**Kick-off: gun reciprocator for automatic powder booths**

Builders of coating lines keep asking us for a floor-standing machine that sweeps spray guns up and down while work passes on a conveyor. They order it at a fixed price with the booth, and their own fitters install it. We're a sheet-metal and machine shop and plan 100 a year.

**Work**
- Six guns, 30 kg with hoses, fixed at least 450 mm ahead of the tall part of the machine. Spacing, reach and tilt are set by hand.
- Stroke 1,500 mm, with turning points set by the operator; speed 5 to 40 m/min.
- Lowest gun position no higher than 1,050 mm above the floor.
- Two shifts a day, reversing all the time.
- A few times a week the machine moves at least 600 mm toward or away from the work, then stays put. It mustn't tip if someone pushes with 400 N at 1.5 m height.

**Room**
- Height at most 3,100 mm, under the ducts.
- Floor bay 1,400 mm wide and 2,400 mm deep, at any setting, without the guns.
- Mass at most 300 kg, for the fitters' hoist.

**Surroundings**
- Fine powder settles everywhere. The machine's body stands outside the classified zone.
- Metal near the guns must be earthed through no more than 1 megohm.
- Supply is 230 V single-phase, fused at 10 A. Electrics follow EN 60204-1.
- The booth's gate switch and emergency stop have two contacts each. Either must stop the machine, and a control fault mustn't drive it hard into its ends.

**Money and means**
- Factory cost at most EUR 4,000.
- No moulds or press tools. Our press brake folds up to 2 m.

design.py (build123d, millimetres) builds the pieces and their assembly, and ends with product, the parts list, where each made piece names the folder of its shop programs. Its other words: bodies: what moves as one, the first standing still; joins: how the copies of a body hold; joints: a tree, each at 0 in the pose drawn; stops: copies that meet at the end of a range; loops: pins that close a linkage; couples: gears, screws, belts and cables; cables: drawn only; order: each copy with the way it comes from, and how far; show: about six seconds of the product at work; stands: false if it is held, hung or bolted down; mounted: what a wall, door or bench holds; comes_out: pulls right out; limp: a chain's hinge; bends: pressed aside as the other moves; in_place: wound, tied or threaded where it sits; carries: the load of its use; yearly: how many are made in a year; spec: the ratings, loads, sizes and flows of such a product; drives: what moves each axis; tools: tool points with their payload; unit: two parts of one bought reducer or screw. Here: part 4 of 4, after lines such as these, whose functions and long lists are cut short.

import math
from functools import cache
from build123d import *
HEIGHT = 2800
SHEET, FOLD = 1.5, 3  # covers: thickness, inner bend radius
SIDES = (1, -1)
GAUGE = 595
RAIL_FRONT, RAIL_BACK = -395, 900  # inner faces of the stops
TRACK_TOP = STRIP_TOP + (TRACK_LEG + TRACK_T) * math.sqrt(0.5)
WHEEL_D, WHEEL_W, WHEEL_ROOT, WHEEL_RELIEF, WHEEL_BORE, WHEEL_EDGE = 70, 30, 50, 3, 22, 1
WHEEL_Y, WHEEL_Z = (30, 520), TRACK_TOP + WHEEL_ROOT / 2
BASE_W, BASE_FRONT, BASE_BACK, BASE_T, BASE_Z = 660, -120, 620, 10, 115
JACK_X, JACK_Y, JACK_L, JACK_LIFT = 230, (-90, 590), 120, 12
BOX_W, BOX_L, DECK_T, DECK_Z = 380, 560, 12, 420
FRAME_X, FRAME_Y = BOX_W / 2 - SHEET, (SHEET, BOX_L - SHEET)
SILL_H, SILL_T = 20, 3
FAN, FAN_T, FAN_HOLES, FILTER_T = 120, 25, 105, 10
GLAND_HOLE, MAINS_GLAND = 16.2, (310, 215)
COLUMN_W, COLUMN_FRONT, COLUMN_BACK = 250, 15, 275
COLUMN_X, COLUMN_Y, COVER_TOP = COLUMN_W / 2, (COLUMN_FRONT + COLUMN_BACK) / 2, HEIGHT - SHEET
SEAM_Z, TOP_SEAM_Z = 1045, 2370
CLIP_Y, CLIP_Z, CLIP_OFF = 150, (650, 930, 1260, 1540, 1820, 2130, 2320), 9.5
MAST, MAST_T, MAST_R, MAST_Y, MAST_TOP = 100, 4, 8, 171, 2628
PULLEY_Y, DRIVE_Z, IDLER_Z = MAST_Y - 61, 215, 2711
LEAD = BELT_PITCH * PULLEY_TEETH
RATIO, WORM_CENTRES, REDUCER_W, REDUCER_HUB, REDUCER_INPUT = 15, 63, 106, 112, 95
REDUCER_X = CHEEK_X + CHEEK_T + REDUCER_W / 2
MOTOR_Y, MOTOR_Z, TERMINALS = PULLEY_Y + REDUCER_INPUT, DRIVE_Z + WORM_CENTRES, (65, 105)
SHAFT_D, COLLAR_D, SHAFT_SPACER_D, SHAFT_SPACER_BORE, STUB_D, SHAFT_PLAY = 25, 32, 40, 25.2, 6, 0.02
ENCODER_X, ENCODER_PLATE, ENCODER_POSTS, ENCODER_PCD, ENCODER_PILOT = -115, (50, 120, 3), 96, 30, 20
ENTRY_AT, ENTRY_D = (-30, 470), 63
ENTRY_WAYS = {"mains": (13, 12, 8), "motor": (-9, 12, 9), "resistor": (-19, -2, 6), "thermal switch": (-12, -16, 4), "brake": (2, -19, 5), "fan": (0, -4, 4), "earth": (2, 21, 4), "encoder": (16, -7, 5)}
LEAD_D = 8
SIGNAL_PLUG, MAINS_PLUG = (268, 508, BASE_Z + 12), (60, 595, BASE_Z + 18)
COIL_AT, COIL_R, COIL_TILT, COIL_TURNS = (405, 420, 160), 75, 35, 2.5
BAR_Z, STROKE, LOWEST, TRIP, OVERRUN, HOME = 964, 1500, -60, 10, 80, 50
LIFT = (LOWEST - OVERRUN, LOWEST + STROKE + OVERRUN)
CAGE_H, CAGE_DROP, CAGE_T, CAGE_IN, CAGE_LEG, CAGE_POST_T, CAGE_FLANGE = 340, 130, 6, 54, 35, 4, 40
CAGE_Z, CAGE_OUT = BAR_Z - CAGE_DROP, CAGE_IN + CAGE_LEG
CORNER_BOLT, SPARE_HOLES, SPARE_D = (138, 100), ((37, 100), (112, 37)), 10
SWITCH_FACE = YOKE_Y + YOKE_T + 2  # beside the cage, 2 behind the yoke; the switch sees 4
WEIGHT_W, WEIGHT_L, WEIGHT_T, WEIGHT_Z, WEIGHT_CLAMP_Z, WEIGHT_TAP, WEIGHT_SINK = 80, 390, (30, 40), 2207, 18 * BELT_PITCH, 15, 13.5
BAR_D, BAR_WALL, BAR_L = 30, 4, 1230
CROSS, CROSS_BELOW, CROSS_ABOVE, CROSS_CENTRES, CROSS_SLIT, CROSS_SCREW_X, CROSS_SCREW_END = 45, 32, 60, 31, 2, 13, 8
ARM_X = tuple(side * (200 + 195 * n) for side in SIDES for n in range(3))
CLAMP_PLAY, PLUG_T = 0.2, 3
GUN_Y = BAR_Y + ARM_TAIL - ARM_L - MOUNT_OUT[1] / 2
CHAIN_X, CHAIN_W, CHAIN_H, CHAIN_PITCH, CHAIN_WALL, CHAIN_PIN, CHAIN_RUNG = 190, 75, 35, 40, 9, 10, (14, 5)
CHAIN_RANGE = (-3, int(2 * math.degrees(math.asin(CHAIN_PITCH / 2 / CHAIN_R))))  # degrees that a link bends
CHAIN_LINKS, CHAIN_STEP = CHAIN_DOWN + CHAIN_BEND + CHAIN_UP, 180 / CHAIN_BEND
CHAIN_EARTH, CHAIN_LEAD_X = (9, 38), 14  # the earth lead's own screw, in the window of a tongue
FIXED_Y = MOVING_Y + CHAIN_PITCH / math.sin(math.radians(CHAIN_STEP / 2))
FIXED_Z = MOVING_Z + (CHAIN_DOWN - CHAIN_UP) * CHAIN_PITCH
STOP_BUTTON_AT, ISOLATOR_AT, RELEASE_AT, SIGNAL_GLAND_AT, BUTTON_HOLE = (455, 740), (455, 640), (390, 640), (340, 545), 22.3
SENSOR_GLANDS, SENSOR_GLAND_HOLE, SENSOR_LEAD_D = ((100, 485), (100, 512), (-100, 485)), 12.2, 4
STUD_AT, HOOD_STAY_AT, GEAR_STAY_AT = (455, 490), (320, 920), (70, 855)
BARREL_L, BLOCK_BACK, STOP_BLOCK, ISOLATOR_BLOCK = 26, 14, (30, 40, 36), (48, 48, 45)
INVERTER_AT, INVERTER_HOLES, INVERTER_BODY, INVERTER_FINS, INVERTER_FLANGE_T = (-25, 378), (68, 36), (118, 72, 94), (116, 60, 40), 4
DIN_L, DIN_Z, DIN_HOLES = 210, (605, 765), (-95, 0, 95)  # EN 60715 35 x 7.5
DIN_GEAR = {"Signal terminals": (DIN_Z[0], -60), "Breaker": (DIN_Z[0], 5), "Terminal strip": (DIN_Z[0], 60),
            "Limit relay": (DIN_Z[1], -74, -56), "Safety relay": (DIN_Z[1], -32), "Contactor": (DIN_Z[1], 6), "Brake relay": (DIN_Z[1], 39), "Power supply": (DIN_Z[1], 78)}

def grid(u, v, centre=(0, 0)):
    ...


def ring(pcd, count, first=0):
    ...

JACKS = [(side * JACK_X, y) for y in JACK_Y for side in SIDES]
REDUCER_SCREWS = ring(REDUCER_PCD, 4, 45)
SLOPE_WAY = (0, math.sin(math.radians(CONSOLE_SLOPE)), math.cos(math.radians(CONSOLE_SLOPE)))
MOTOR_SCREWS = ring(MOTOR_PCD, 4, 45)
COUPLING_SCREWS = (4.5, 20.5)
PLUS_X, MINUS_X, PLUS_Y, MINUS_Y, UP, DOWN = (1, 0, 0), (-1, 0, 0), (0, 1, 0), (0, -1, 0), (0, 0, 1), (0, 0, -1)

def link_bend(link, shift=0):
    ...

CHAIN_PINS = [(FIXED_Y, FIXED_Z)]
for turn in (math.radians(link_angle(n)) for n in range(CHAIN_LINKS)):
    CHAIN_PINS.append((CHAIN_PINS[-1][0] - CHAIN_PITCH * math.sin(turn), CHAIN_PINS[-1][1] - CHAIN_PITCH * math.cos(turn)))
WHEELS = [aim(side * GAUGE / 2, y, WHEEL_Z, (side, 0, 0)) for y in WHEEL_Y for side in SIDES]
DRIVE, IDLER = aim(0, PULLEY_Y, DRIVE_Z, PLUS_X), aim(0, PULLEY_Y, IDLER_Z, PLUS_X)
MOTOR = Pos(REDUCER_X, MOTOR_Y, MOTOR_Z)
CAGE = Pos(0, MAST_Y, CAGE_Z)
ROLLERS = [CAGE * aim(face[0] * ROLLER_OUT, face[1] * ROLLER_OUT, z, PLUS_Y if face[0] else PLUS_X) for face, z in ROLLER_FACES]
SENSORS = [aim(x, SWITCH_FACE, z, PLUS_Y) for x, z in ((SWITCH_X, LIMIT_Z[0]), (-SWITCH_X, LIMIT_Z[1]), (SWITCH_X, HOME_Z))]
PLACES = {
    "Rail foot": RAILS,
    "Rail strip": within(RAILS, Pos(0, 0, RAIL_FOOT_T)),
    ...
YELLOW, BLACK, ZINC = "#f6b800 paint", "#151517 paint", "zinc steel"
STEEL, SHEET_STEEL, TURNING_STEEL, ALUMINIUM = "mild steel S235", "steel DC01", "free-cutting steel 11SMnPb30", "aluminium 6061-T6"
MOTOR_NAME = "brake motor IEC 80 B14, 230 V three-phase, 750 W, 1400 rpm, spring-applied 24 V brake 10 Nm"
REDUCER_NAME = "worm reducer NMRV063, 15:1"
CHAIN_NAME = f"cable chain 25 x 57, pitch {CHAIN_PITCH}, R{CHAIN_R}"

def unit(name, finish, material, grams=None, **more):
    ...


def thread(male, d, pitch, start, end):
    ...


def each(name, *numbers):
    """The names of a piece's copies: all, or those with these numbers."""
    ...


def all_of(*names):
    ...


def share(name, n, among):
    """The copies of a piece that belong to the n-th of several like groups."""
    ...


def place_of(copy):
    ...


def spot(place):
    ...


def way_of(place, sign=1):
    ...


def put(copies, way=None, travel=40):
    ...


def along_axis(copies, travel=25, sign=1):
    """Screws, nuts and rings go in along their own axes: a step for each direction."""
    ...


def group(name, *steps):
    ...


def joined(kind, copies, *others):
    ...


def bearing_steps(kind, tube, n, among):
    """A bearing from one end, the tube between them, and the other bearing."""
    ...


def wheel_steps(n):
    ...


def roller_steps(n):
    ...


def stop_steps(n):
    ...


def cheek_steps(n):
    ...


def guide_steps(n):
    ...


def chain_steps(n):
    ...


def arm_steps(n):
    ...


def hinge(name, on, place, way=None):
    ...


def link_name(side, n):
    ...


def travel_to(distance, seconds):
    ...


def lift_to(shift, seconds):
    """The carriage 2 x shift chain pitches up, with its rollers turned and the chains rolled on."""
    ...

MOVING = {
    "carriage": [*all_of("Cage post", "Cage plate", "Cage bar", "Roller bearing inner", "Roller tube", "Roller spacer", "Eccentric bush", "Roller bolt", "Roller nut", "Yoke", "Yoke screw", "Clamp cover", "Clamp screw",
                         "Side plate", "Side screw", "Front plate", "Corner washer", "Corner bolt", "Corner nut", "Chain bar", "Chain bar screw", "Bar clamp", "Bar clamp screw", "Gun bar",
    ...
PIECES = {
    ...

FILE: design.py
    "Cable clip": unit("self-adhesive cable clip 18 x 18", "white plastic", "PA6"),
    "Earth lock washer": unit("serrated lock washer DIN 6798 A 6.4", ZINC, "spring steel"),
    "Shoe washer": unit("large washer ISO 7093 M6", ZINC, STEEL),
    "Bar plug": unit("ribbed tube plug 30 x 4", "light grey plastic", "TPE"),
    "Arm plug": unit("ribbed tube plug 25 x 2.5", "grey plastic", "TPE"),
    "Cable entry": unit("membrane cable entry grommet 63, IP65", "black rubber", "TPE"),
    **dict.fromkeys(("Deck gasket", "Shell gasket"), unit("self-adhesive EPDM foam sealing tape 12 x 3, closed cell, cut to length", "black rubber", "foam")),
    "Panel gasket": unit("self-adhesive EPDM foam sealing tape 12 x 1.5, closed cell, cut to length", "black rubber", "foam"),
    "Lip spacer": unit("spacer washer 5.3 x 10 x 2", ZINC, STEEL),
    "Hood hinge": unit("butt hinge 40 x 56", YELLOW, SHEET_STEEL),
    "Stay eye": unit("crimped eye M6 for wire rope", ZINC, STEEL),
    "Vent filter": unit("filter cassette 120 x 120 x 10 with fine dust mat, IP54", "#2b2b2e plastic", "ABS V0"),
    "Motor": unit(MOTOR_NAME, "#2f5f9e paint", "aluminium A380", 10500, threads=[thread(False, 6, 1, [x, 0, z], [x, 12, z]) for x, z in MOTOR_SCREWS]),
    "Motor rotor": unit(MOTOR_NAME, "steel", "steel C45", 4000),
    "Reducer case": unit(REDUCER_NAME, "#2f5f9e paint", "aluminium A380", 3900, threads=[thread(False, 8, 1.25, [-REDUCER_W / 2, y, z], [14 - REDUCER_W / 2, y, z]) for y, z in REDUCER_SCREWS]),
    "Reducer output": unit(REDUCER_NAME, "bronze", "phosphor bronze", 1700),
    "Reducer worm": unit(REDUCER_NAME, "steel", "case-hardening steel 16MnCr5", 700),
    "Bearing housing": unit("flange bearing UCFL205", "#2f5f9e paint", "cast iron", 520),
    "Bearing insert": unit("flange bearing UCFL205", "steel", "bearing steel 100Cr6", 110, threads=[thread(False, 6, 1, [SHAFT_D / 2, 0, 4], [17, 0, 4])]),
    "Coupling": unit("flexible beam coupling 6 x 6", "aluminium", ALUMINIUM, threads=[thread(False, 4, 0.7, [STUB_D / 2, 0, z], [9.5, 0, z]) for z in COUPLING_SCREWS]),
    "Encoder": unit("incremental encoder 38 mm, 24 V, 600 pulses", "black plastic", ALUMINIUM, 95, threads=[thread(False, 3, 0.5, [0, y, z], [-7, y, z]) for y, z in ring(ENCODER_PCD, 3)]),
    "Encoder shaft": unit("incremental encoder 38 mm, 24 V, 600 pulses", "steel", "stainless steel 303"),
    "Belt": unit(f"toothed belt HTD 8M, 30 wide, polyurethane with steel cords, open length {2 * (IDLER_Z - DRIVE_Z) + LEAD}", "black rubber", "TPU", 1050),
    "Drive pulley": unit("toothed pulley HTD 48-8M-30, flanged, bore 25 H7 with keyway", "aluminium", ALUMINIUM),
    "Top pulley": unit("toothed idler pulley HTD 48-8M-30, flanged, with two seats 42 N7", "aluminium", ALUMINIUM),
    "Belt clamp": unit("toothed clamp plate for HTD 8M belt, 30 wide", "aluminium", ALUMINIUM),
    "Buffer": unit("cellular polyurethane buffer 40 x 50 with M8 stud, 65 J in 35", "black rubber", "TPU", threads=[thread(True, 8, 1.25, [0, 0, 0], [0, 0, -18])]),
    "Limit switch": unit("inductive limit switch M12, 24 V, normally closed", "chrome", "brass C360", 25, threads=[thread(True, 12, 1, [0, 0, 0], [0, 0, 40])]),
    "Home switch": unit("inductive switch M12, 24 V, normally open", "chrome", "brass C360", 25, threads=[thread(True, 12, 1, [0, 0, 0], [0, 0, 40])]),
    "Switch nut": unit("sensor lock nut M12 x 1", "chrome", "brass C360", threads=[thread(False, 12, 1, [0, 0, 0], [0, 0, 4])]),
    "Braking resistor": unit("braking resistor 100 ohm 400 W, aluminium housed, IP65, with thermal switch", "aluminium", ALUMINIUM, 800),
    "Fan": unit("fan 120 x 25, 24 V 3 W", "black plastic", "PBT-GF30", 160),
    "Chain link": unit(CHAIN_NAME + ", link", "#1d1e21 plastic", "PA6-GF30"),
    "Fixed chain end": unit(CHAIN_NAME + ", end bracket with pins", "#1d1e21 plastic", "PA6-GF30"),
    "Moving chain end": unit(CHAIN_NAME + ", end bracket with eyes", "#1d1e21 plastic", "PA6-GF30"),
    "Inverter": unit("frequency inverter 230 V 1.1 kW 5.5 A with safe torque off, brake contact, brake chopper, RS-485 and sealed push-through heat sink", "dark grey plastic", "PC-ABS V0", 1200),
    "DIN rail": unit("top-hat rail EN 60715 35 x 7.5", ZINC, "galvanised steel DX51D"),
    "Breaker": unit("circuit breaker 2-pole C10, 230 V 10 A, with rail clip", "white plastic", "PA6 V0", 220),
    "Terminal strip": unit("terminal strip 10-way with earth, 230 V 24 A, with rail clip", "grey plastic", "PA6 V0", 130),
    "Signal terminals": unit("terminal strip 10-way, 24 V, with rail clip", "grey plastic", "PA6 V0", 110),
    "Contactor": unit("contactor 230 V 12 A with mirror contact, coil 24 V, with rail clip", "dark grey plastic", "PA6 V0", 400),
    "Brake relay": unit("relay with socket, coil 24 V, force-guided contacts 8 A, varistor across the load, with rail clip", "#2f5f9e plastic", "PA6 V0", 70),
    "Limit relay": unit("relay with socket, coil 24 V, three force-guided contacts 6 A, with rail clip", "#2f5f9e plastic", "PA6 V0", 70),
    "Safety relay": unit("two-channel safety relay 24 V with monitored reset, three contacts 6 A, with rail clip", "#e8c21a plastic", "PA6 V0", 200),
    "Power supply": unit("power supply 230 V to 24 V 60 W, with rail clip", "grey plastic", "PC-ABS V0", 220),
    "Stop button": unit("emergency stop mushroom head 22 mm, latching", "#c8201a plastic", "PA6 V0", threads=[thread(True, 22, 1, [0, 0, 0], [0, 0, -BLOCK_BACK])]),
    "Stop contacts": unit("emergency stop switch block, two break contacts 24 V 3 A, with clip", "dark grey plastic", "PA6 V0", 35),
    "Release button": unit("push button 22 mm, spring return", "black plastic", "PA6 V0", threads=[thread(True, 22, 1, [0, 0, 0], [0, 0, -BLOCK_BACK])]),
    "Release contacts": unit("switch block, two make contacts 24 V 3 A, with clip", "dark grey plastic", "PA6 V0", 35),
    "Isolator knob": unit("lockable knob 22 mm", "black plastic", "PA6 V0", threads=[thread(True, 22, 1, [0, 0, 0], [0, 0, -BLOCK_BACK])]),
    "Isolator": unit("main switch, 2-pole, 230 V 16 A, with clip", "dark grey plastic", "PA6 V0", 95),
    "Switchgear nut": unit("lock nut M22 x 1", "black plastic", "PA6", threads=[thread(False, 22, 1, [0, 0, 0], [0, 0, 6])]),
    "Foil": unit("polyester keypad foil 0.2", "clear", "PET"),
    "Readout": unit("LED display, three digits, 0.36 inch", "#4a2a12 plastic", "PC"),
    "Key": unit("tactile switch 6 x 6 with round cap", "grey plastic", "PA6"),
    "Off key": unit("tactile switch 6 x 6 with red cap", "#d8261c plastic", "PA6"),
    "On key": unit("tactile switch 6 x 6 with green cap", "#14a05a plastic", "PA6"),
    "Board plug": unit("keyed terminal plug and socket, 4-pole, 3.81 pitch", "#2f9a55 plastic", "PA6 V0"),
    "Signal plug": unit("round signal plug GX20, 8-pole", "chrome", "zinc", 45),
    "Mains plug": unit("mains plug with earth, 230 V 16 A", "white plastic", "PVC"),
}

FLOOR = all_of("Rail foot", "Rail strip", "Rail angle", "Rail stop")
TROLLEY = [copy for copy in all_of(*PIECES) if copy not in FLOOR and not any(copy in copies for copies in MOVING.values())]
TRAVEL = (WHEEL_Y[1] + WHEEL_D / 2 - RAIL_BACK, WHEEL_Y[0] - WHEEL_D / 2 - RAIL_FRONT)


def lead(d, finish, *points):
    """A cable on the trolley that runs straight from point to point, with a bend of four diameters at each."""
    points = [Vector(p) for p in points]
    ways = [(b - a).normalized() for a, b in zip(points, points[1:])]
    through = [(points[0], ways[0])]
    for point, before, after in zip(points[1:], ways, ways[1:]):
        reach = 4 * d * math.tan(math.radians(before.get_angle(after)) / 2)
        through += [(point - before * reach, before), (point + after * reach, after)]
    through.append((points[-1], ways[-1]))
    return {"d": d, "finish": finish, "through": [["trolley", [round(v, 2) for v in point], [round(v, 4) for v in way]] for point, way in through]}


def from_board(socket, pole=0):
    """The mouth of a plug on the board, and a point straight out from it."""
    return [tuple((PLACES["Board plug"][socket] * Pos(3.81 * pole, 0, out)).position) for out in (18, 50)]


def down_deck(name, above=45):
    u, v, _ = ENTRY_WAYS[name]
    return [(ENTRY_AT[0] + u, ENTRY_AT[1] + v, z) for z in (DECK_Z + above, DECK_Z - 55)]


def into_column(n):
    x, z = SENSOR_GLANDS[n]
    return [(x, y, z) for y in (COLUMN_BACK + 55, COLUMN_BACK - 40)]


def to_sensor(n):
    return [tuple((SENSORS[n] * Pos(0, 0, out)).position) for out in (CLIP_Y - SWITCH_FACE, 45)]


def over(start, end, z):
    """Out of one terminal, across at the level z, and into another."""
    return [start, (*start[:2], z), (*end[:2], z), end]


def coiled(before, after):
    """One lead from two, with a tilted coil between them that hangs clear of the drive box; a point at each quarter turn."""
    plane, quarters = Pos(*COIL_AT) * Rot(0, COIL_TILT, 0), round(4 * COIL_TURNS)
    places = [plane * Rot(0, 0, 90 - 90 * n) * Pos(COIL_R, 0, LEAD_D * (n - quarters / 2) / 3) * Rot(90, 0, 0) for n in range(quarters + 1)]
    return {**before, "through": [*before["through"], *(["trolley", spot(place), way_of(place)] for place in places), *after["through"]]}


def lug_mouth(copy, out=0):
    """The mouth of a ring lug's barrel, or a point straight out from it."""
    return spot(place_of(copy) * Pos(0, -19 - out, 3))


def chain_lead():
    """The carriage's earth lead, from its screw in the right hose guide to its screw in the chain bar."""
    links = share("Chain link", 0, 2)
    inside = [[link_name(1, n), spot(place_of(link) * Pos(CHAIN_LEAD_X, 0, -CHAIN_PITCH / 2)), way_of(place_of(link), -1)] for n, link in enumerate(links)]
    return {"d": 4, "finish": EARTH, "through": [["trolley", lug_mouth("Chain lug-1"), list(DOWN)], *inside, ["carriage", lug_mouth("Chain lug-2"), list(UP)]]}


CLIP_X = SHEET - COLUMN_X + CLIP_OFF
WHITE, GREY, DARK, EARTH = "white rubber", "grey rubber", "black rubber", "#7fb52a rubber"
POWER, OUTPUTS, STOP_INPUT, HOME_INPUT, LIMIT_INPUT, SERIAL, ENCODER, REMOTE = range(8)
INVERTER_TOP, INVERTER_BACK = DECK_Z + INVERTER_BODY[2], INVERTER_AT[1] + INVERTER_BODY[1] / 2
MOTOR_WAY, RESISTOR_WAY = down_deck("motor", 60), down_deck("resistor", 35)

# Electrics
# 230 V, 10 A: mains lead 3 x 1.5 -> terminal strip -> isolator -> breaker -> power supply, and -> contactor -> inverter.
# 3 x 230 V, 5.5 A (8.3 A peak): inverter -> motor, 4 x 1.5 screened; the inverter's chopper -> braking resistor, 2 x 1.5.
# 24 V, 2.5 A: power supply -> control board (0.4 A), safety relay and limit relays (0.2 A), fan (0.13 A) and brake (0.9 A).
# 5 V, 0.5 A: the board's converter -> processor, readouts and the serial line that commands the inverter.
# The encoder, the home switch, a contact of the limit relays and the booth's start signal reach optocouplers on the board.
# Stop circuit, wired without the processor. Each of the safety relay's two channels runs through the booth's gate switch and emergency stop
# (signal plug, poles 1-2 and 3-4), the stop button, and both limit relays, which the limit switches hold in. Its three contacts feed
#   1. the inverter's safe-torque-off input;
#   2. the brake, in series with the brake relay's contact;
#   3. the coils of contactor and brake relay, by way of J3 on the board and in series with the braking resistor's thermal switch.
# The inverter's brake contact lies in the brake relay's coil lead: a trip, or a silent serial line, drops the brake too.
# The reset button is outside the fence (poles 5-6), in series with break contacts of contactor and brake relay; poles 7-8 are the start signal.
# While it is held, the release button bridges the limit relays, so that the carriage can be jogged off a limit.
# Earth: terminal strip -> earth screw in the base plate, and -> earth stud in the console; serrated screws bond the covers and the hose guides,
# and a lead in the right chain, screwed to bare steel at both ends, bonds the carriage and the gun bar.
# The console is dust-tight: foam under hood and panel, a membrane in the deck, glands to the column. The fan blows filtered air over the inverter's fins,
# the motor and the resistor; the 20 W that stay in the console warm it by 9 K. With two screws out, the hood tilts back on its hinges to a stay at 50 degrees.
# A cable is drawn for each run, not each core; the stay and the hood's leads are drawn without the spare length that lets it open
CABLES = [
    coiled(lead(LEAD_D, WHITE, (MAINS_PLUG[0] + 30, *MAINS_PLUG[1:]), (150, *MAINS_PLUG[1:]), (225, 632, 125), (290, 600, 135), (315, 555, 160)),
           lead(LEAD_D, WHITE, (300, *MAINS_GLAND), (140, *MAINS_GLAND), (140, MAINS_GLAND[0], 135), (*down_deck("mains")[0][:2], 135), down_deck("mains", 70)[0], (55, 440, 500), (55, 305, 500), (55, 305, 574))),
    lead(6, GREY, *over((80, 305, 636), (80, ISOLATOR_AT[0], ISOLATOR_AT[1] + ISOLATOR_BLOCK[0] / 2), 690)),
    lead(6, GREY, *over((80, ISOLATOR_AT[0], ISOLATOR_AT[1] - ISOLATOR_BLOCK[0] / 2), (5, 310, 562.5), 530)),
    lead(6, GREY, (-3, 312, 647.5), (-3, 312, 726.5)),
    lead(4, GREY, *over((14, 305, 647.5), (64, 305, 720), 695)),
    lead(6, GREY, *over((-3, 300, 803.5), (-100, 345, 700), 850)[:-1], (-100, 345, 570), (-72, 360, 545), (-72, 360, INVERTER_TOP)),
    lead(9, DARK, (MOTOR_WAY[0][0], INVERTER_BACK, MOTOR_WAY[0][2]), *MOTOR_WAY, (-105, MOTOR_Y + TERMINALS[1], MOTOR_Z), (REDUCER_X - 140, MOTOR_Y + TERMINALS[1], MOTOR_Z)),
    lead(6, DARK, (RESISTOR_WAY[0][0], INVERTER_BACK, RESISTOR_WAY[0][2]), *RESISTOR_WAY, (-100, 535, 220), (-100, 535, 135), (-100, 497.5, 135)),
    lead(4, DARK, *from_board(STOP_INPUT, 1), (10, 425, 820), (-20, 440, 560), *down_deck("thermal switch", 80), (-130, 530, 230), (-130, 530, 137), (-130, 497.5, 137)),
    lead(5, DARK, (39, 324, 725), (39, 324, 672), (20, 420, 672), *down_deck("brake"), (-85, MOTOR_Y + TERMINALS[0], 340), (-85, MOTOR_Y + TERMINALS[0], MOTOR_Z), (REDUCER_X - 140, MOTOR_Y + TERMINALS[0], MOTOR_Z)),
    lead(4, GREY, (92, 318, 720), (92, 318, 700), (50, 420, 700), *down_deck("fan"), (-120, 412, 342), (FILTER_T + FAN_T - FRAME_X, 412, 336)),
    lead(4, EARTH, (80, 305, 574), (80, 305, 470), (70, 470, 470), *down_deck("earth"), lug_mouth("Earth lug-1", 23), lug_mouth("Earth lug-1")),
    lead(4, EARTH, (88, 305, 574), (88, 305, 532), (90, 370, STUD_AT[1]), lug_mouth("Earth lug-2", 36), lug_mouth("Earth lug-2")),
    lead(4, GREY, *from_board(POWER), (90, 315, 845), (90, 315, 810)),
    lead(3, GREY, *from_board(OUTPUTS, -1), (39, 324, 835), (39, 324, 805)),
    lead(3, GREY, *from_board(OUTPUTS, 1), (16, 335, 835), (16, 335, 803.5)),
    lead(3, GREY, *from_board(STOP_INPUT, -1), (-26, 340, 845), (-26, 340, 815)),
    lead(4, GREY, *from_board(SERIAL), (-55, 385, 835), (-55, 385, INVERTER_TOP)),
    lead(3, GREY, *from_board(LIMIT_INPUT), (-56, 322, 840), (-56, 322, 805)),
    lead(4, GREY, *from_board(REMOTE), (-65, 440, 760), (-80, 310, 680), (-80, 310, 636)),
    lead(5, DARK, *from_board(ENCODER), (-10, 455, 760), *down_deck("encoder"), (-60, 400, 190), (ENCODER_X - 26, 215, DRIVE_Z), (ENCODER_X - 26, PULLEY_Y + 26, DRIVE_Z)),
    # Stop circuit
    lead(4, GREY, *over((68, 314, 810), (-26, 314, 815), 840)),
    lead(4, GREY, *over((85, STOP_BUTTON_AT[0], STOP_BUTTON_AT[1] + STOP_BLOCK[0] / 2), (-32, 358, 815), 835)),
    lead(5, GREY, (-36, 305, 636), (-36, 305, 715)),
    lead(3, GREY, *over((-74, 305, 805), (-38, 305, 815), 832)),
    lead(3, GREY, *over((-56, 312, 805), (-38, 335, 815), 832)),
    lead(3, GREY, *over((85, RELEASE_AT[0], RELEASE_AT[1] + STOP_BLOCK[0] / 2), (-56, 325, 725), 682)),
    lead(4, GREY, *over((39, 305, 805), (-26, 305, 815), 832)),
    lead(3, GREY, *over((16, 330, 726.5), (-26, 330, 715), 700)),
    lead(4, GREY, (-32, 355, 715), (-32, 355, INVERTER_TOP)),
    lead(3, GREY, *over((39, 312, 725), (-20, 365, INVERTER_TOP), 662)),
    lead(SENSOR_LEAD_D, DARK, *over((-56, 310, 725), (SENSOR_GLANDS[0][0], 360, SENSOR_GLANDS[0][1]), 675)[:-1], (SENSOR_GLANDS[0][0], 360, SENSOR_GLANDS[0][1]), into_column(0)[1], *to_sensor(0)),
    lead(SENSOR_LEAD_D, DARK, (-74, 320, 725), (-74, 320, 700), (-104, 330, 660), *into_column(2), (CLIP_X, CLIP_Y, 560), (CLIP_X, CLIP_Y, 2460), *to_sensor(1)),
    lead(SENSOR_LEAD_D, DARK, *from_board(HOME_INPUT), (55, 375, 800), (55, 350, 690), (102, 335, 590), *into_column(1), *to_sensor(2)),
    lead(LEAD_D, DARK, (-60, 305, 574), (-60, 305, 536), (10, 325, 545), (60, *SIGNAL_GLAND_AT), (178, *SIGNAL_GLAND_AT), (204, 440, 420), (204, 545, 260), (204, 565, 124), (SIGNAL_PLUG[0], 565, 124),
         (SIGNAL_PLUG[0], SIGNAL_PLUG[1] + 25, SIGNAL_PLUG[2])),
    lead(3, "steel", lug_mouth("Stay eye-1"), lug_mouth("Stay eye-1", 16), lug_mouth("Stay eye-2", 14), lug_mouth("Stay eye-2")),
    chain_lead(),
]

product = {
    "name": "Powder coating gun reciprocator",
    "yearly": 100,
    "pieces": PIECES,
    "bodies": {"rails": FLOOR, "trolley": TROLLEY, **MOVING},
    "joins": [
        # Screws of the drive and the carriage that have no lock nut or serrated flange are set with medium thread locker.
        # MAG welds, listed as whole seams; the long ones of rails, hose guides and console are stitch welded
        *(join for n in range(2) for join in joined("weld", [f"Rail foot-{n + 1}", f"Rail angle-{n + 1}", *share("Rail stop", n, 2)], f"Rail strip-{n + 1}")),
        *(join for n in range(2) for join in joined("weld", share("Rail stop", n, 2), f"Rail angle-{n + 1}")),
        *joined("weld", [*all_of("Wheel lug", "Claw lug", "Side sill"), *each("End sill", 1, 2)], "Base plate-1"),
        *joined("weld", all_of("Corner post", "Reducer cheek", "Bearing cheek"), "Base plate-1", "Deck-1"),
        *joined("weld", [*all_of("Front bar", "Side bar", "Foot bar"), "End sill-3", "Cover rib-1"], "Deck-1"),
        *joined("weld", ["Mast-1"], "Mast foot-1"),
        ["Eye nut-1", "Top plate-1", "weld"], ["Cover stiffener-1", "Front cover-1", "weld"],
        *joined("weld", each("Cage post"), *each("Cage plate")),
        *joined("weld", each("Cage post", 3, 4), "Cage bar-1"),
        *joined("weld", all_of("Console side", "Switch side"), "Console body-1"),
        *(join for n in range(2) for join in joined("weld", [f"Guide floor-{n + 1}", f"Guide lid-{n + 1}", *share("Guide post", n, 2)], *share("Guide cheek", n, 2))),
        *(join for n in range(4) for join in joined("press", share("Wheel bearing outer", n, 4), f"Wheel-{n + 1}")),
        *(join for n in range(8) for join in joined("press", share("Roller bearing outer", n, 8), f"Roller-{n + 1}")),
        *(join for n in range(8) for join in joined("snap", share("Circlip", n, 8), f"Roller-{n + 1}")),
        *joined("press", each("Top bearing outer"), "Top pulley-1"),
        *joined("press", each("Dowel"), "Deck-1"),
        *(join for n in range(2) for join in joined("press", share("Stop dowel", n, 2), f"Stop bar-{n + 1}")),
        *(join for n in range(2) for join in joined("press", share("Head dowel", n, 2), f"Head cheek-{n + 1}")),
        ["Cable entry-1", "Deck-1", "press"],  # its sealing ribs are left out
        *([pin, arm, "press"] for pin, arm in zip(each("Arm pin"), each("Gun arm")[::3])),
        *joined("press", all_of("Bar plug", "Bar pin"), "Gun bar-1"),
        *([plug, arm, "press"] for plug, arm in zip(each("Arm plug"), each("Gun arm"))),
        *joined("press", each("Hatch nut"), "Hatch panel-1"),
        *joined("press", each("Gear standoff"), "Lower shell-1"),
        *joined("press", each("Gear plate nut"), "Gear plate-1"),
        *joined("press", all_of("Bezel nut", "Hinge nut"), "Console body-1"),
        ["Earth stud-1", "Switch side-1", "press"], ["Stay stud-1", "Switch side-1", "press"], ["Stay stud-2", "Gear plate-1", "press"],
        *joined("press", each("Board standoff"), "Face plate-1"),
        *joined("solder", all_of("Readout", "Key", "Off key", "On key", "Board plug"), "Control board-1"),  # only a plug's socket is soldered; the two are drawn as one
        *joined("clamp", all_of("Stop bar", "Stop strap"), "Mast-1"),
        *joined("clamp", all_of("Bar clamp", "Cross clamp"), "Gun bar-1"),
        *([clamp, arm, "clamp"] for clamp, arm in zip(each("Cross clamp"), each("Gun arm"))),
        *([copy, f"DIN rail-{DIN_Z.index(z) + 1}", "clamp"] for name, (z, *_) in DIN_GEAR.items() for copy in each(name)),
        ["Stop contacts-1", "Stop button-1", "clamp"], ["Isolator-1", "Isolator knob-1", "clamp"], ["Release contacts-1", "Release button-1", "clamp"],
        *([clip, "Lower shell-1" if z < SEAM_Z else "Upper shell-1", "glue"] for clip, z in zip(each("Cable clip"), CLIP_Z)),
        ["Deck gasket-1", "Deck-1", "glue"], ["Shell gasket-1", "Lower shell-1", "glue"], ["Panel gasket-1", "Console body-1", "glue"],
        *joined("clamp", ["Slot seal-1", "Facing seal-2"], "Lower shell-1", "Upper shell-1", "Top shell-1"),
        *joined("clamp", ["Slot seal-2", "Facing seal-1"], "Front cover-1", "Top cover-1"),
        *joined("rests", all_of("Signal plug", "Mains plug"), "Base plate-1"),
    ],
    # The trolley is pushed by hand and held by running its jack screws down to the floor. The working stroke is 1500, with 80 of overrun to each buffer.
    "joints": [
        {"name": "travel", "type": "slide", "on": "rails", "moves": "trolley", "at": [GAUGE / 2, WHEEL_Y[0], TRACK_TOP], "axis": list(MINUS_Y), "range": list(TRAVEL)},
        {"name": "lift", "type": "slide", "on": "trolley", "moves": "carriage", "at": spot(CAGE), "axis": list(UP), "range": list(LIFT)},
        {"name": "counterweight", "type": "slide", "on": "trolley", "moves": "counterweight", "at": [0, MAST_Y, WEIGHT_Z], "axis": list(DOWN), "range": list(LIFT)},
        hinge("drive pulley", "trolley", DRIVE),
        hinge("top pulley", "trolley", IDLER),
        hinge("motor rotor", "trolley", MOTOR, PLUS_Y),
        *(hinge(f"roller {n + 1}", "carriage", place) for n, place in enumerate(ROLLERS)),
        *(hinge(f"wheel {n + 1}", "trolley", place) for n, place in enumerate(WHEELS)),
        *({"name": f"jack {n + 1}", "type": "screw", "on": "trolley", "moves": f"jack {n + 1}", "at": [x, y, BASE_Z], "axis": list(DOWN), "pitch": 1.5, "range": [-360 * (BASE_Z + 1 - JACK_LIFT) / 1.5, 360 * JACK_LIFT / 1.5], "comes_out": True}
          for n, (x, y) in enumerate(JACKS)),
        *({**hinge(link_name(side, n - 1), link_name(side, n) if n < CHAIN_LINKS else "carriage", Pos(side * CHAIN_X, *CHAIN_PINS[n]), PLUS_X), "limp": True,
           "range": [end - link_bend(n) for end in CHAIN_RANGE]} for side in SIDES for n in range(CHAIN_LINKS, 0, -1)),
    ],
    "stops": [
        {"joint": "lift", "at": LIFT[0], "between": ["Cage plate-1", "Buffer-1"]},
        {"joint": "lift", "at": LIFT[1], "between": ["Cage plate-2", "Buffer-2"]},
        {"joint": "travel", "at": TRAVEL[0], "between": ["Wheel-3", "Rail stop-1"]},
        {"joint": "travel", "at": TRAVEL[1], "between": ["Wheel-1", "Rail stop-2"]},
    ],
    "bends": [[seal, "Yoke-1"] for seal in all_of("Slot seal", "Facing seal")],
    "loops": [{"between": [link_name(side, 0), "trolley"], "at": [side * CHAIN_X, FIXED_Y, FIXED_Z], "axis": list(PLUS_X)} for side in SIDES],
    # The motor drives the pulley and the pulley the lift; the couples are written from the lift
    "couples": [
        {"follows": "drive pulley", "drive": "lift", "ratio": -360 / LEAD, "between": ["Belt clamp-1", "Drive pulley-1"], "belt": "Belt-1"},
        {"follows": "top pulley", "drive": "drive pulley", "between": ["Drive pulley-1", "Top pulley-1"], "belt": "Belt-1"},
        {"follows": "counterweight", "drive": "drive pulley", "ratio": -LEAD / 360, "between": ["Drive pulley-1", "Belt clamp-3"], "belt": "Belt-1"},
        {"follows": "motor rotor", "drive": "drive pulley", "ratio": RATIO, "between": ["Reducer worm-1", "Reducer output-1"], "unit": True},
    ],
    # 5.1 Nm x 15 x 0.8 on a pitch radius of 61 mm gives 1000 N up to 50 Hz, and 890 N at 56 Hz, which is 40 m/min; the inverter gives 150%.
    "drives": [{"joint": "lift", "by": ["Motor-1", "Motor rotor-1"], "rated": 890, "peak": 1330, "speed": 667, "brake": True}],
    "tools": [{"on": "Gun bar-1", "at": [0, GUN_Y, BAR_Z + CROSS_CENTRES], "payload_kg": 30}],  # in line with the six guns' screws
    "carries": [{"on": each("Gun mount"), "newtons": 300}],
    "cables": CABLES,
    "order": [
        put(each("Rail foot")), put(each("Rail strip"), UP), put(each("Rail angle"), UP), put(each("Rail stop"), UP, 60),
        group("trolley",
              put("Base plate-1"), put(all_of("Wheel lug", "Claw lug"), DOWN), put(all_of("Reducer cheek", "Bearing cheek"), UP), put(each("Corner post"), UP),
              put([*each("End sill", 1, 2), *each("Side sill")], UP), put("Deck-1", UP), put("End sill-3", PLUS_Y),
              put("Front bar-1", MINUS_Y), put("Side bar-1", PLUS_X), put("Side bar-2", MINUS_X), put(["Foot bar-1", "Cover rib-1"], UP), put(each("Dowel"), UP),
              *(step for n in range(4) for step in wheel_steps(n)), put(each("Wheel spacer"), DOWN), *along_axis(each("Wheel bolt"), 70), *along_axis(each("Wheel nut")),
              put(each("Jack screw"), UP, 110)),
        put("@trolley", UP, 100), put("Rail claw-1", MINUS_X), put("Rail claw-2", PLUS_X), *along_axis(each("Claw screw")),
        *({"put": each(name, *numbers), "path": [[0, 0, 2 * SILL_H], [-240, 0, 0]]} for name, *numbers in (["Braking resistor"], ["Resistor screw"], ["Earth lock washer", 1], ["Earth lug", 1], ["Earth screw"])),
        group("motor", put(["Motor-1", "Motor rotor-1"]), put("Motor key-1", PLUS_X, 10)),
        group("gear motor", put(all_of("Reducer case", "Reducer output", "Reducer worm")), put("@motor", PLUS_Y, 45),
              *({"put": [bolt], "path": [[0, -17, 0], [2 * x, 0, 0]]} for bolt, (x, _) in zip(each("Motor bolt"), MOTOR_SCREWS))),
        put("@gear motor", PLUS_X, 260), put(each("Reducer screw"), MINUS_X, 120),
        {"put": ["Shaft spacer-1"], "path": [[-25, 0, 0], [0, -160, 0]]}, put("Drive pulley-1", MINUS_Y, 200),
        group("drive shaft", put("Drive shaft-1"), put(["Pulley key-1", "Reducer key-1"], UP, 10)), put("@drive shaft", MINUS_X, 260),
        put("End washer-1", PLUS_X), put("End screw-1", PLUS_X),
        put(["Bearing housing-1", "Bearing insert-1"], MINUS_X, 60), put(each("Bearing washer"), MINUS_X), put(each("Bearing bolt"), MINUS_X),
        put("Coupling-1", MINUS_X, 20), put(each("Encoder post"), MINUS_X),
        group("encoder", put(["Encoder-1", "Encoder shaft-1"]), put("Encoder plate-1", PLUS_X, 25), put(each("Encoder screw"), PLUS_X)),
        put(each("Bearing set screw"), UP, 10), put("@encoder", MINUS_X), put(each("Coupling screw"), UP, 10), put(each("Post screw"), MINUS_X, 85),
        group("mast", put("Mast foot-1"), put("Mast-1", UP)), put("@mast", UP), put(each("Mast bolt"), UP),
        *stop_steps(0),
        group("carriage", put("Cage plate-1"), put(each("Cage post"), UP), put("Cage plate-2", UP), put("Cage bar-1", MINUS_Y),
              *(step for n in range(8) for step in roller_steps(n)), put("Yoke-1", MINUS_Y), put(each("Yoke screw"), MINUS_Y)),
        put("@carriage", UP, MAST_TOP - CAGE_Z + CAGE_H),
        group("counterweight", put("Front weight-1"), put(each("Belt clamp", 3, 4), PLUS_Y), put("Rear weight-1", PLUS_Y), put(each("Weight screw"), PLUS_Y, 70),
              *along_axis(each("Guide shoe")), *along_axis(each("Shoe washer")), *along_axis(each("Shoe screw"), 30)),
        put("@counterweight", UP, MAST_TOP - WEIGHT_Z + WEIGHT_L),
        *cheek_steps(0), *cheek_steps(1), *stop_steps(1),
        group("top pulley", put("Top pulley-1"), *bearing_steps("Top", "Axle tube-1", 0, 1), put("Top axle-1", PLUS_X, 120), *along_axis(each("Axle spacer"), 70)), put("@top pulley", UP, 160),
        group("top plate", put("Top plate-1"), put("Eye nut-1", DOWN)), put("@top plate", UP, 140), put(each("Cheek screw"), UP), put(each("Tension screw"), UP, 125),
        {"put": ["Belt-1"], "in_place": "threaded"},  # its middle is clamped in the counterweight before that is lowered and parked
        put(each("Belt clamp", 1, 2), PLUS_X, 60), put(each("Clamp cover"), MINUS_Y), put(each("Clamp screw"), MINUS_Y),
        group("lower shell", put("Lower shell-1"), put(each("Gear standoff"), MINUS_Y, 15), put(each("Sensor gland"), PLUS_Y), put(each("Sensor gland nut"), MINUS_Y, 15),
              put("Seam rib-1", MINUS_Y, 220), *along_axis(each("Rib screw")[:4]), put(each("Cable clip")[:2], PLUS_X)),
        group("upper shell", put("Upper shell-1"), put(["Cover rib-2", "Splice rib-1"], MINUS_Y, 220), *along_axis(each("Rib screw")[4:]), put(each("Cable clip")[2:], PLUS_X)),
        group("shells", put("@lower shell"), put("@upper shell", PLUS_Y, 220), put("Top shell-1", PLUS_Y, 220), *along_axis(each("Seam screw")), put(["Slot seal-1", "Facing seal-2"], MINUS_Y)),
        put("@shells", PLUS_Y, 220), *along_axis(each("Shell screw")),
        group("front cover", put("Front cover-1"), put("Cover stiffener-1", PLUS_Y, 50), put("Top cover-1", MINUS_Y), put(each("Stiffener screw"), MINUS_Y), put(["Facing seal-1", "Slot seal-2"], PLUS_Y)),
        put("@front cover", MINUS_Y, 80), *along_axis(each("Cover screw")), put("Cap-1", UP), put(each("Cap screw"), UP),
        put(["Cable entry-1", "Inverter-1"], UP, 60), put(each("Inverter screw"), UP), put("Shell gasket-1", PLUS_Y, 10), put("Deck gasket-1", UP, 10),
        group("switchgear", put("Gear plate-1"), put([*each("Gear plate nut"), "Stay stud-2"], MINUS_Y, 20), put([*each("DIN rail"), "Stay eye-2"], PLUS_Y), put([*each("DIN screw"), "Stay nut-2"], PLUS_Y),
              *(put(copy, PLUS_X, DIN_L + 20) for copy in all_of(*DIN_GEAR))),
        put("@switchgear", PLUS_Y), put(each("Gear plate screw"), PLUS_Y),
        group("board", put("Control board-1"), put(all_of("Readout", "Key", "Off key", "On key"), SLOPE_WAY), *along_axis(each("Board plug"))),
        group("panel", put("Face plate-1"), put(each("Board standoff"), SLOPE_WAY), put("@board", [-v for v in SLOPE_WAY]), *along_axis(each("Board screw")), put("Foil-1", SLOPE_WAY), put("Bezel-1", SLOPE_WAY)),
        group("console", put("Console body-1"), put("Console side-1", MINUS_X), put("Switch side-1", PLUS_X), *along_axis(all_of("Bezel nut", "Hinge nut"), 10), put("Panel gasket-1", SLOPE_WAY),
              put(["Stop button-1", "Isolator knob-1", "Release button-1", "Gland-2", "Earth stud-1", "Stay stud-1"], PLUS_X, 60),
              put([*each("Switchgear nut"), "Gland nut-2", "Earth lock washer-2", "Stay eye-1"], MINUS_X, 60),
              put(["Stop contacts-1", "Isolator-1", "Release contacts-1", "Earth lug-2"], MINUS_X), put(["Earth nut-1", "Stay nut-1"], MINUS_X)),
        put(each("Lip spacer"), PLUS_Y), put("@console", PLUS_Y, 260), put(each("Hood hinge"), PLUS_Y), *along_axis(each("Console screw")), put("@panel", SLOPE_WAY), *along_axis(each("Bezel screw")),
        group("vent panel", put("Vent panel-1"), put(each("Vent filter"), PLUS_X), put("Fan-1", PLUS_X), put(all_of("Fan screw", "Filter screw"), MINUS_X, 50), put(each("Fan nut"), PLUS_X)),
        group("hatch panel", put("Hatch panel-1"), put(each("Hatch nut"), MINUS_X, 10)),
        group("hatch", put("Hatch-1"), put("Gland-1", PLUS_X), put("Gland nut-1", MINUS_X, 15)),
        put("Front panel-1", MINUS_Y), put("Rear panel-1", PLUS_Y), put("@vent panel", MINUS_X), put("@hatch panel", PLUS_X), *along_axis(each("Panel screw")),
        put("@hatch", PLUS_X), put(each("Hatch screw"), PLUS_X),
        put("Side plate-1", PLUS_X, 60), put("Side plate-2", MINUS_X, 60), *along_axis(each("Side screw")),
        group("front plate", put("Front plate-1"), put("Chain bar-1", PLUS_Y), put(each("Chain bar screw"), MINUS_Y)),
        put("@front plate", MINUS_Y), put(each("Corner washer"), MINUS_Y), put(each("Corner bolt"), MINUS_Y),
        *({"put": [copy], "path": [[0, 14, 0], [0, 0, z]]} for copy, (_, z) in zip(each("Corner nut"), grid(*CORNER_BOLT))),
        *(step for n in range(2) for step in guide_steps(n) + chain_steps(n)),
        group("gun bar", put("Gun bar-1"), put(each("Bar pin"), MINUS_Y, 45)),
        put(each("Bar clamp", 1, 2), MINUS_Y), put("@gun bar", MINUS_Y), put(each("Bar clamp", 3, 4), MINUS_Y), put(each("Bar clamp screw"), MINUS_Y, 65),
        *(put(f"Cross clamp-{n + 1}", (math.copysign(1, x), 0, 0), BAR_L / 2 - abs(x) + CROSS) for n, x in enumerate(ARM_X)),
        *(step for n in range(6) for step in arm_steps(n)), put(each("Arm pin"), UP), *along_axis(each("Pinch screw"), 45), *along_axis(all_of("Bar plug", "Arm plug"), 15),
        put(all_of("Signal plug", "Mains plug"), UP),
    ],
    "show": [
        travel_to(250, 1),
        *(lift_to(shift, 0.12) for shift in [*range(1, 15), *range(13, -1, -1)]),
        travel_to(0, 1),
    ],
    # The rails are anchored, and the machine stands inside the booth's fence. The claws at the rear wheels hold it down while it is pushed with its jack screws raised.
    "stands": False,
    "mounted": each("Rail strip"),
    "spec": {"grams": 255000, "size": [BAR_L + 2 * PLUG_T, None, HEIGHT], "volts": 230, "watts": 1100},
}
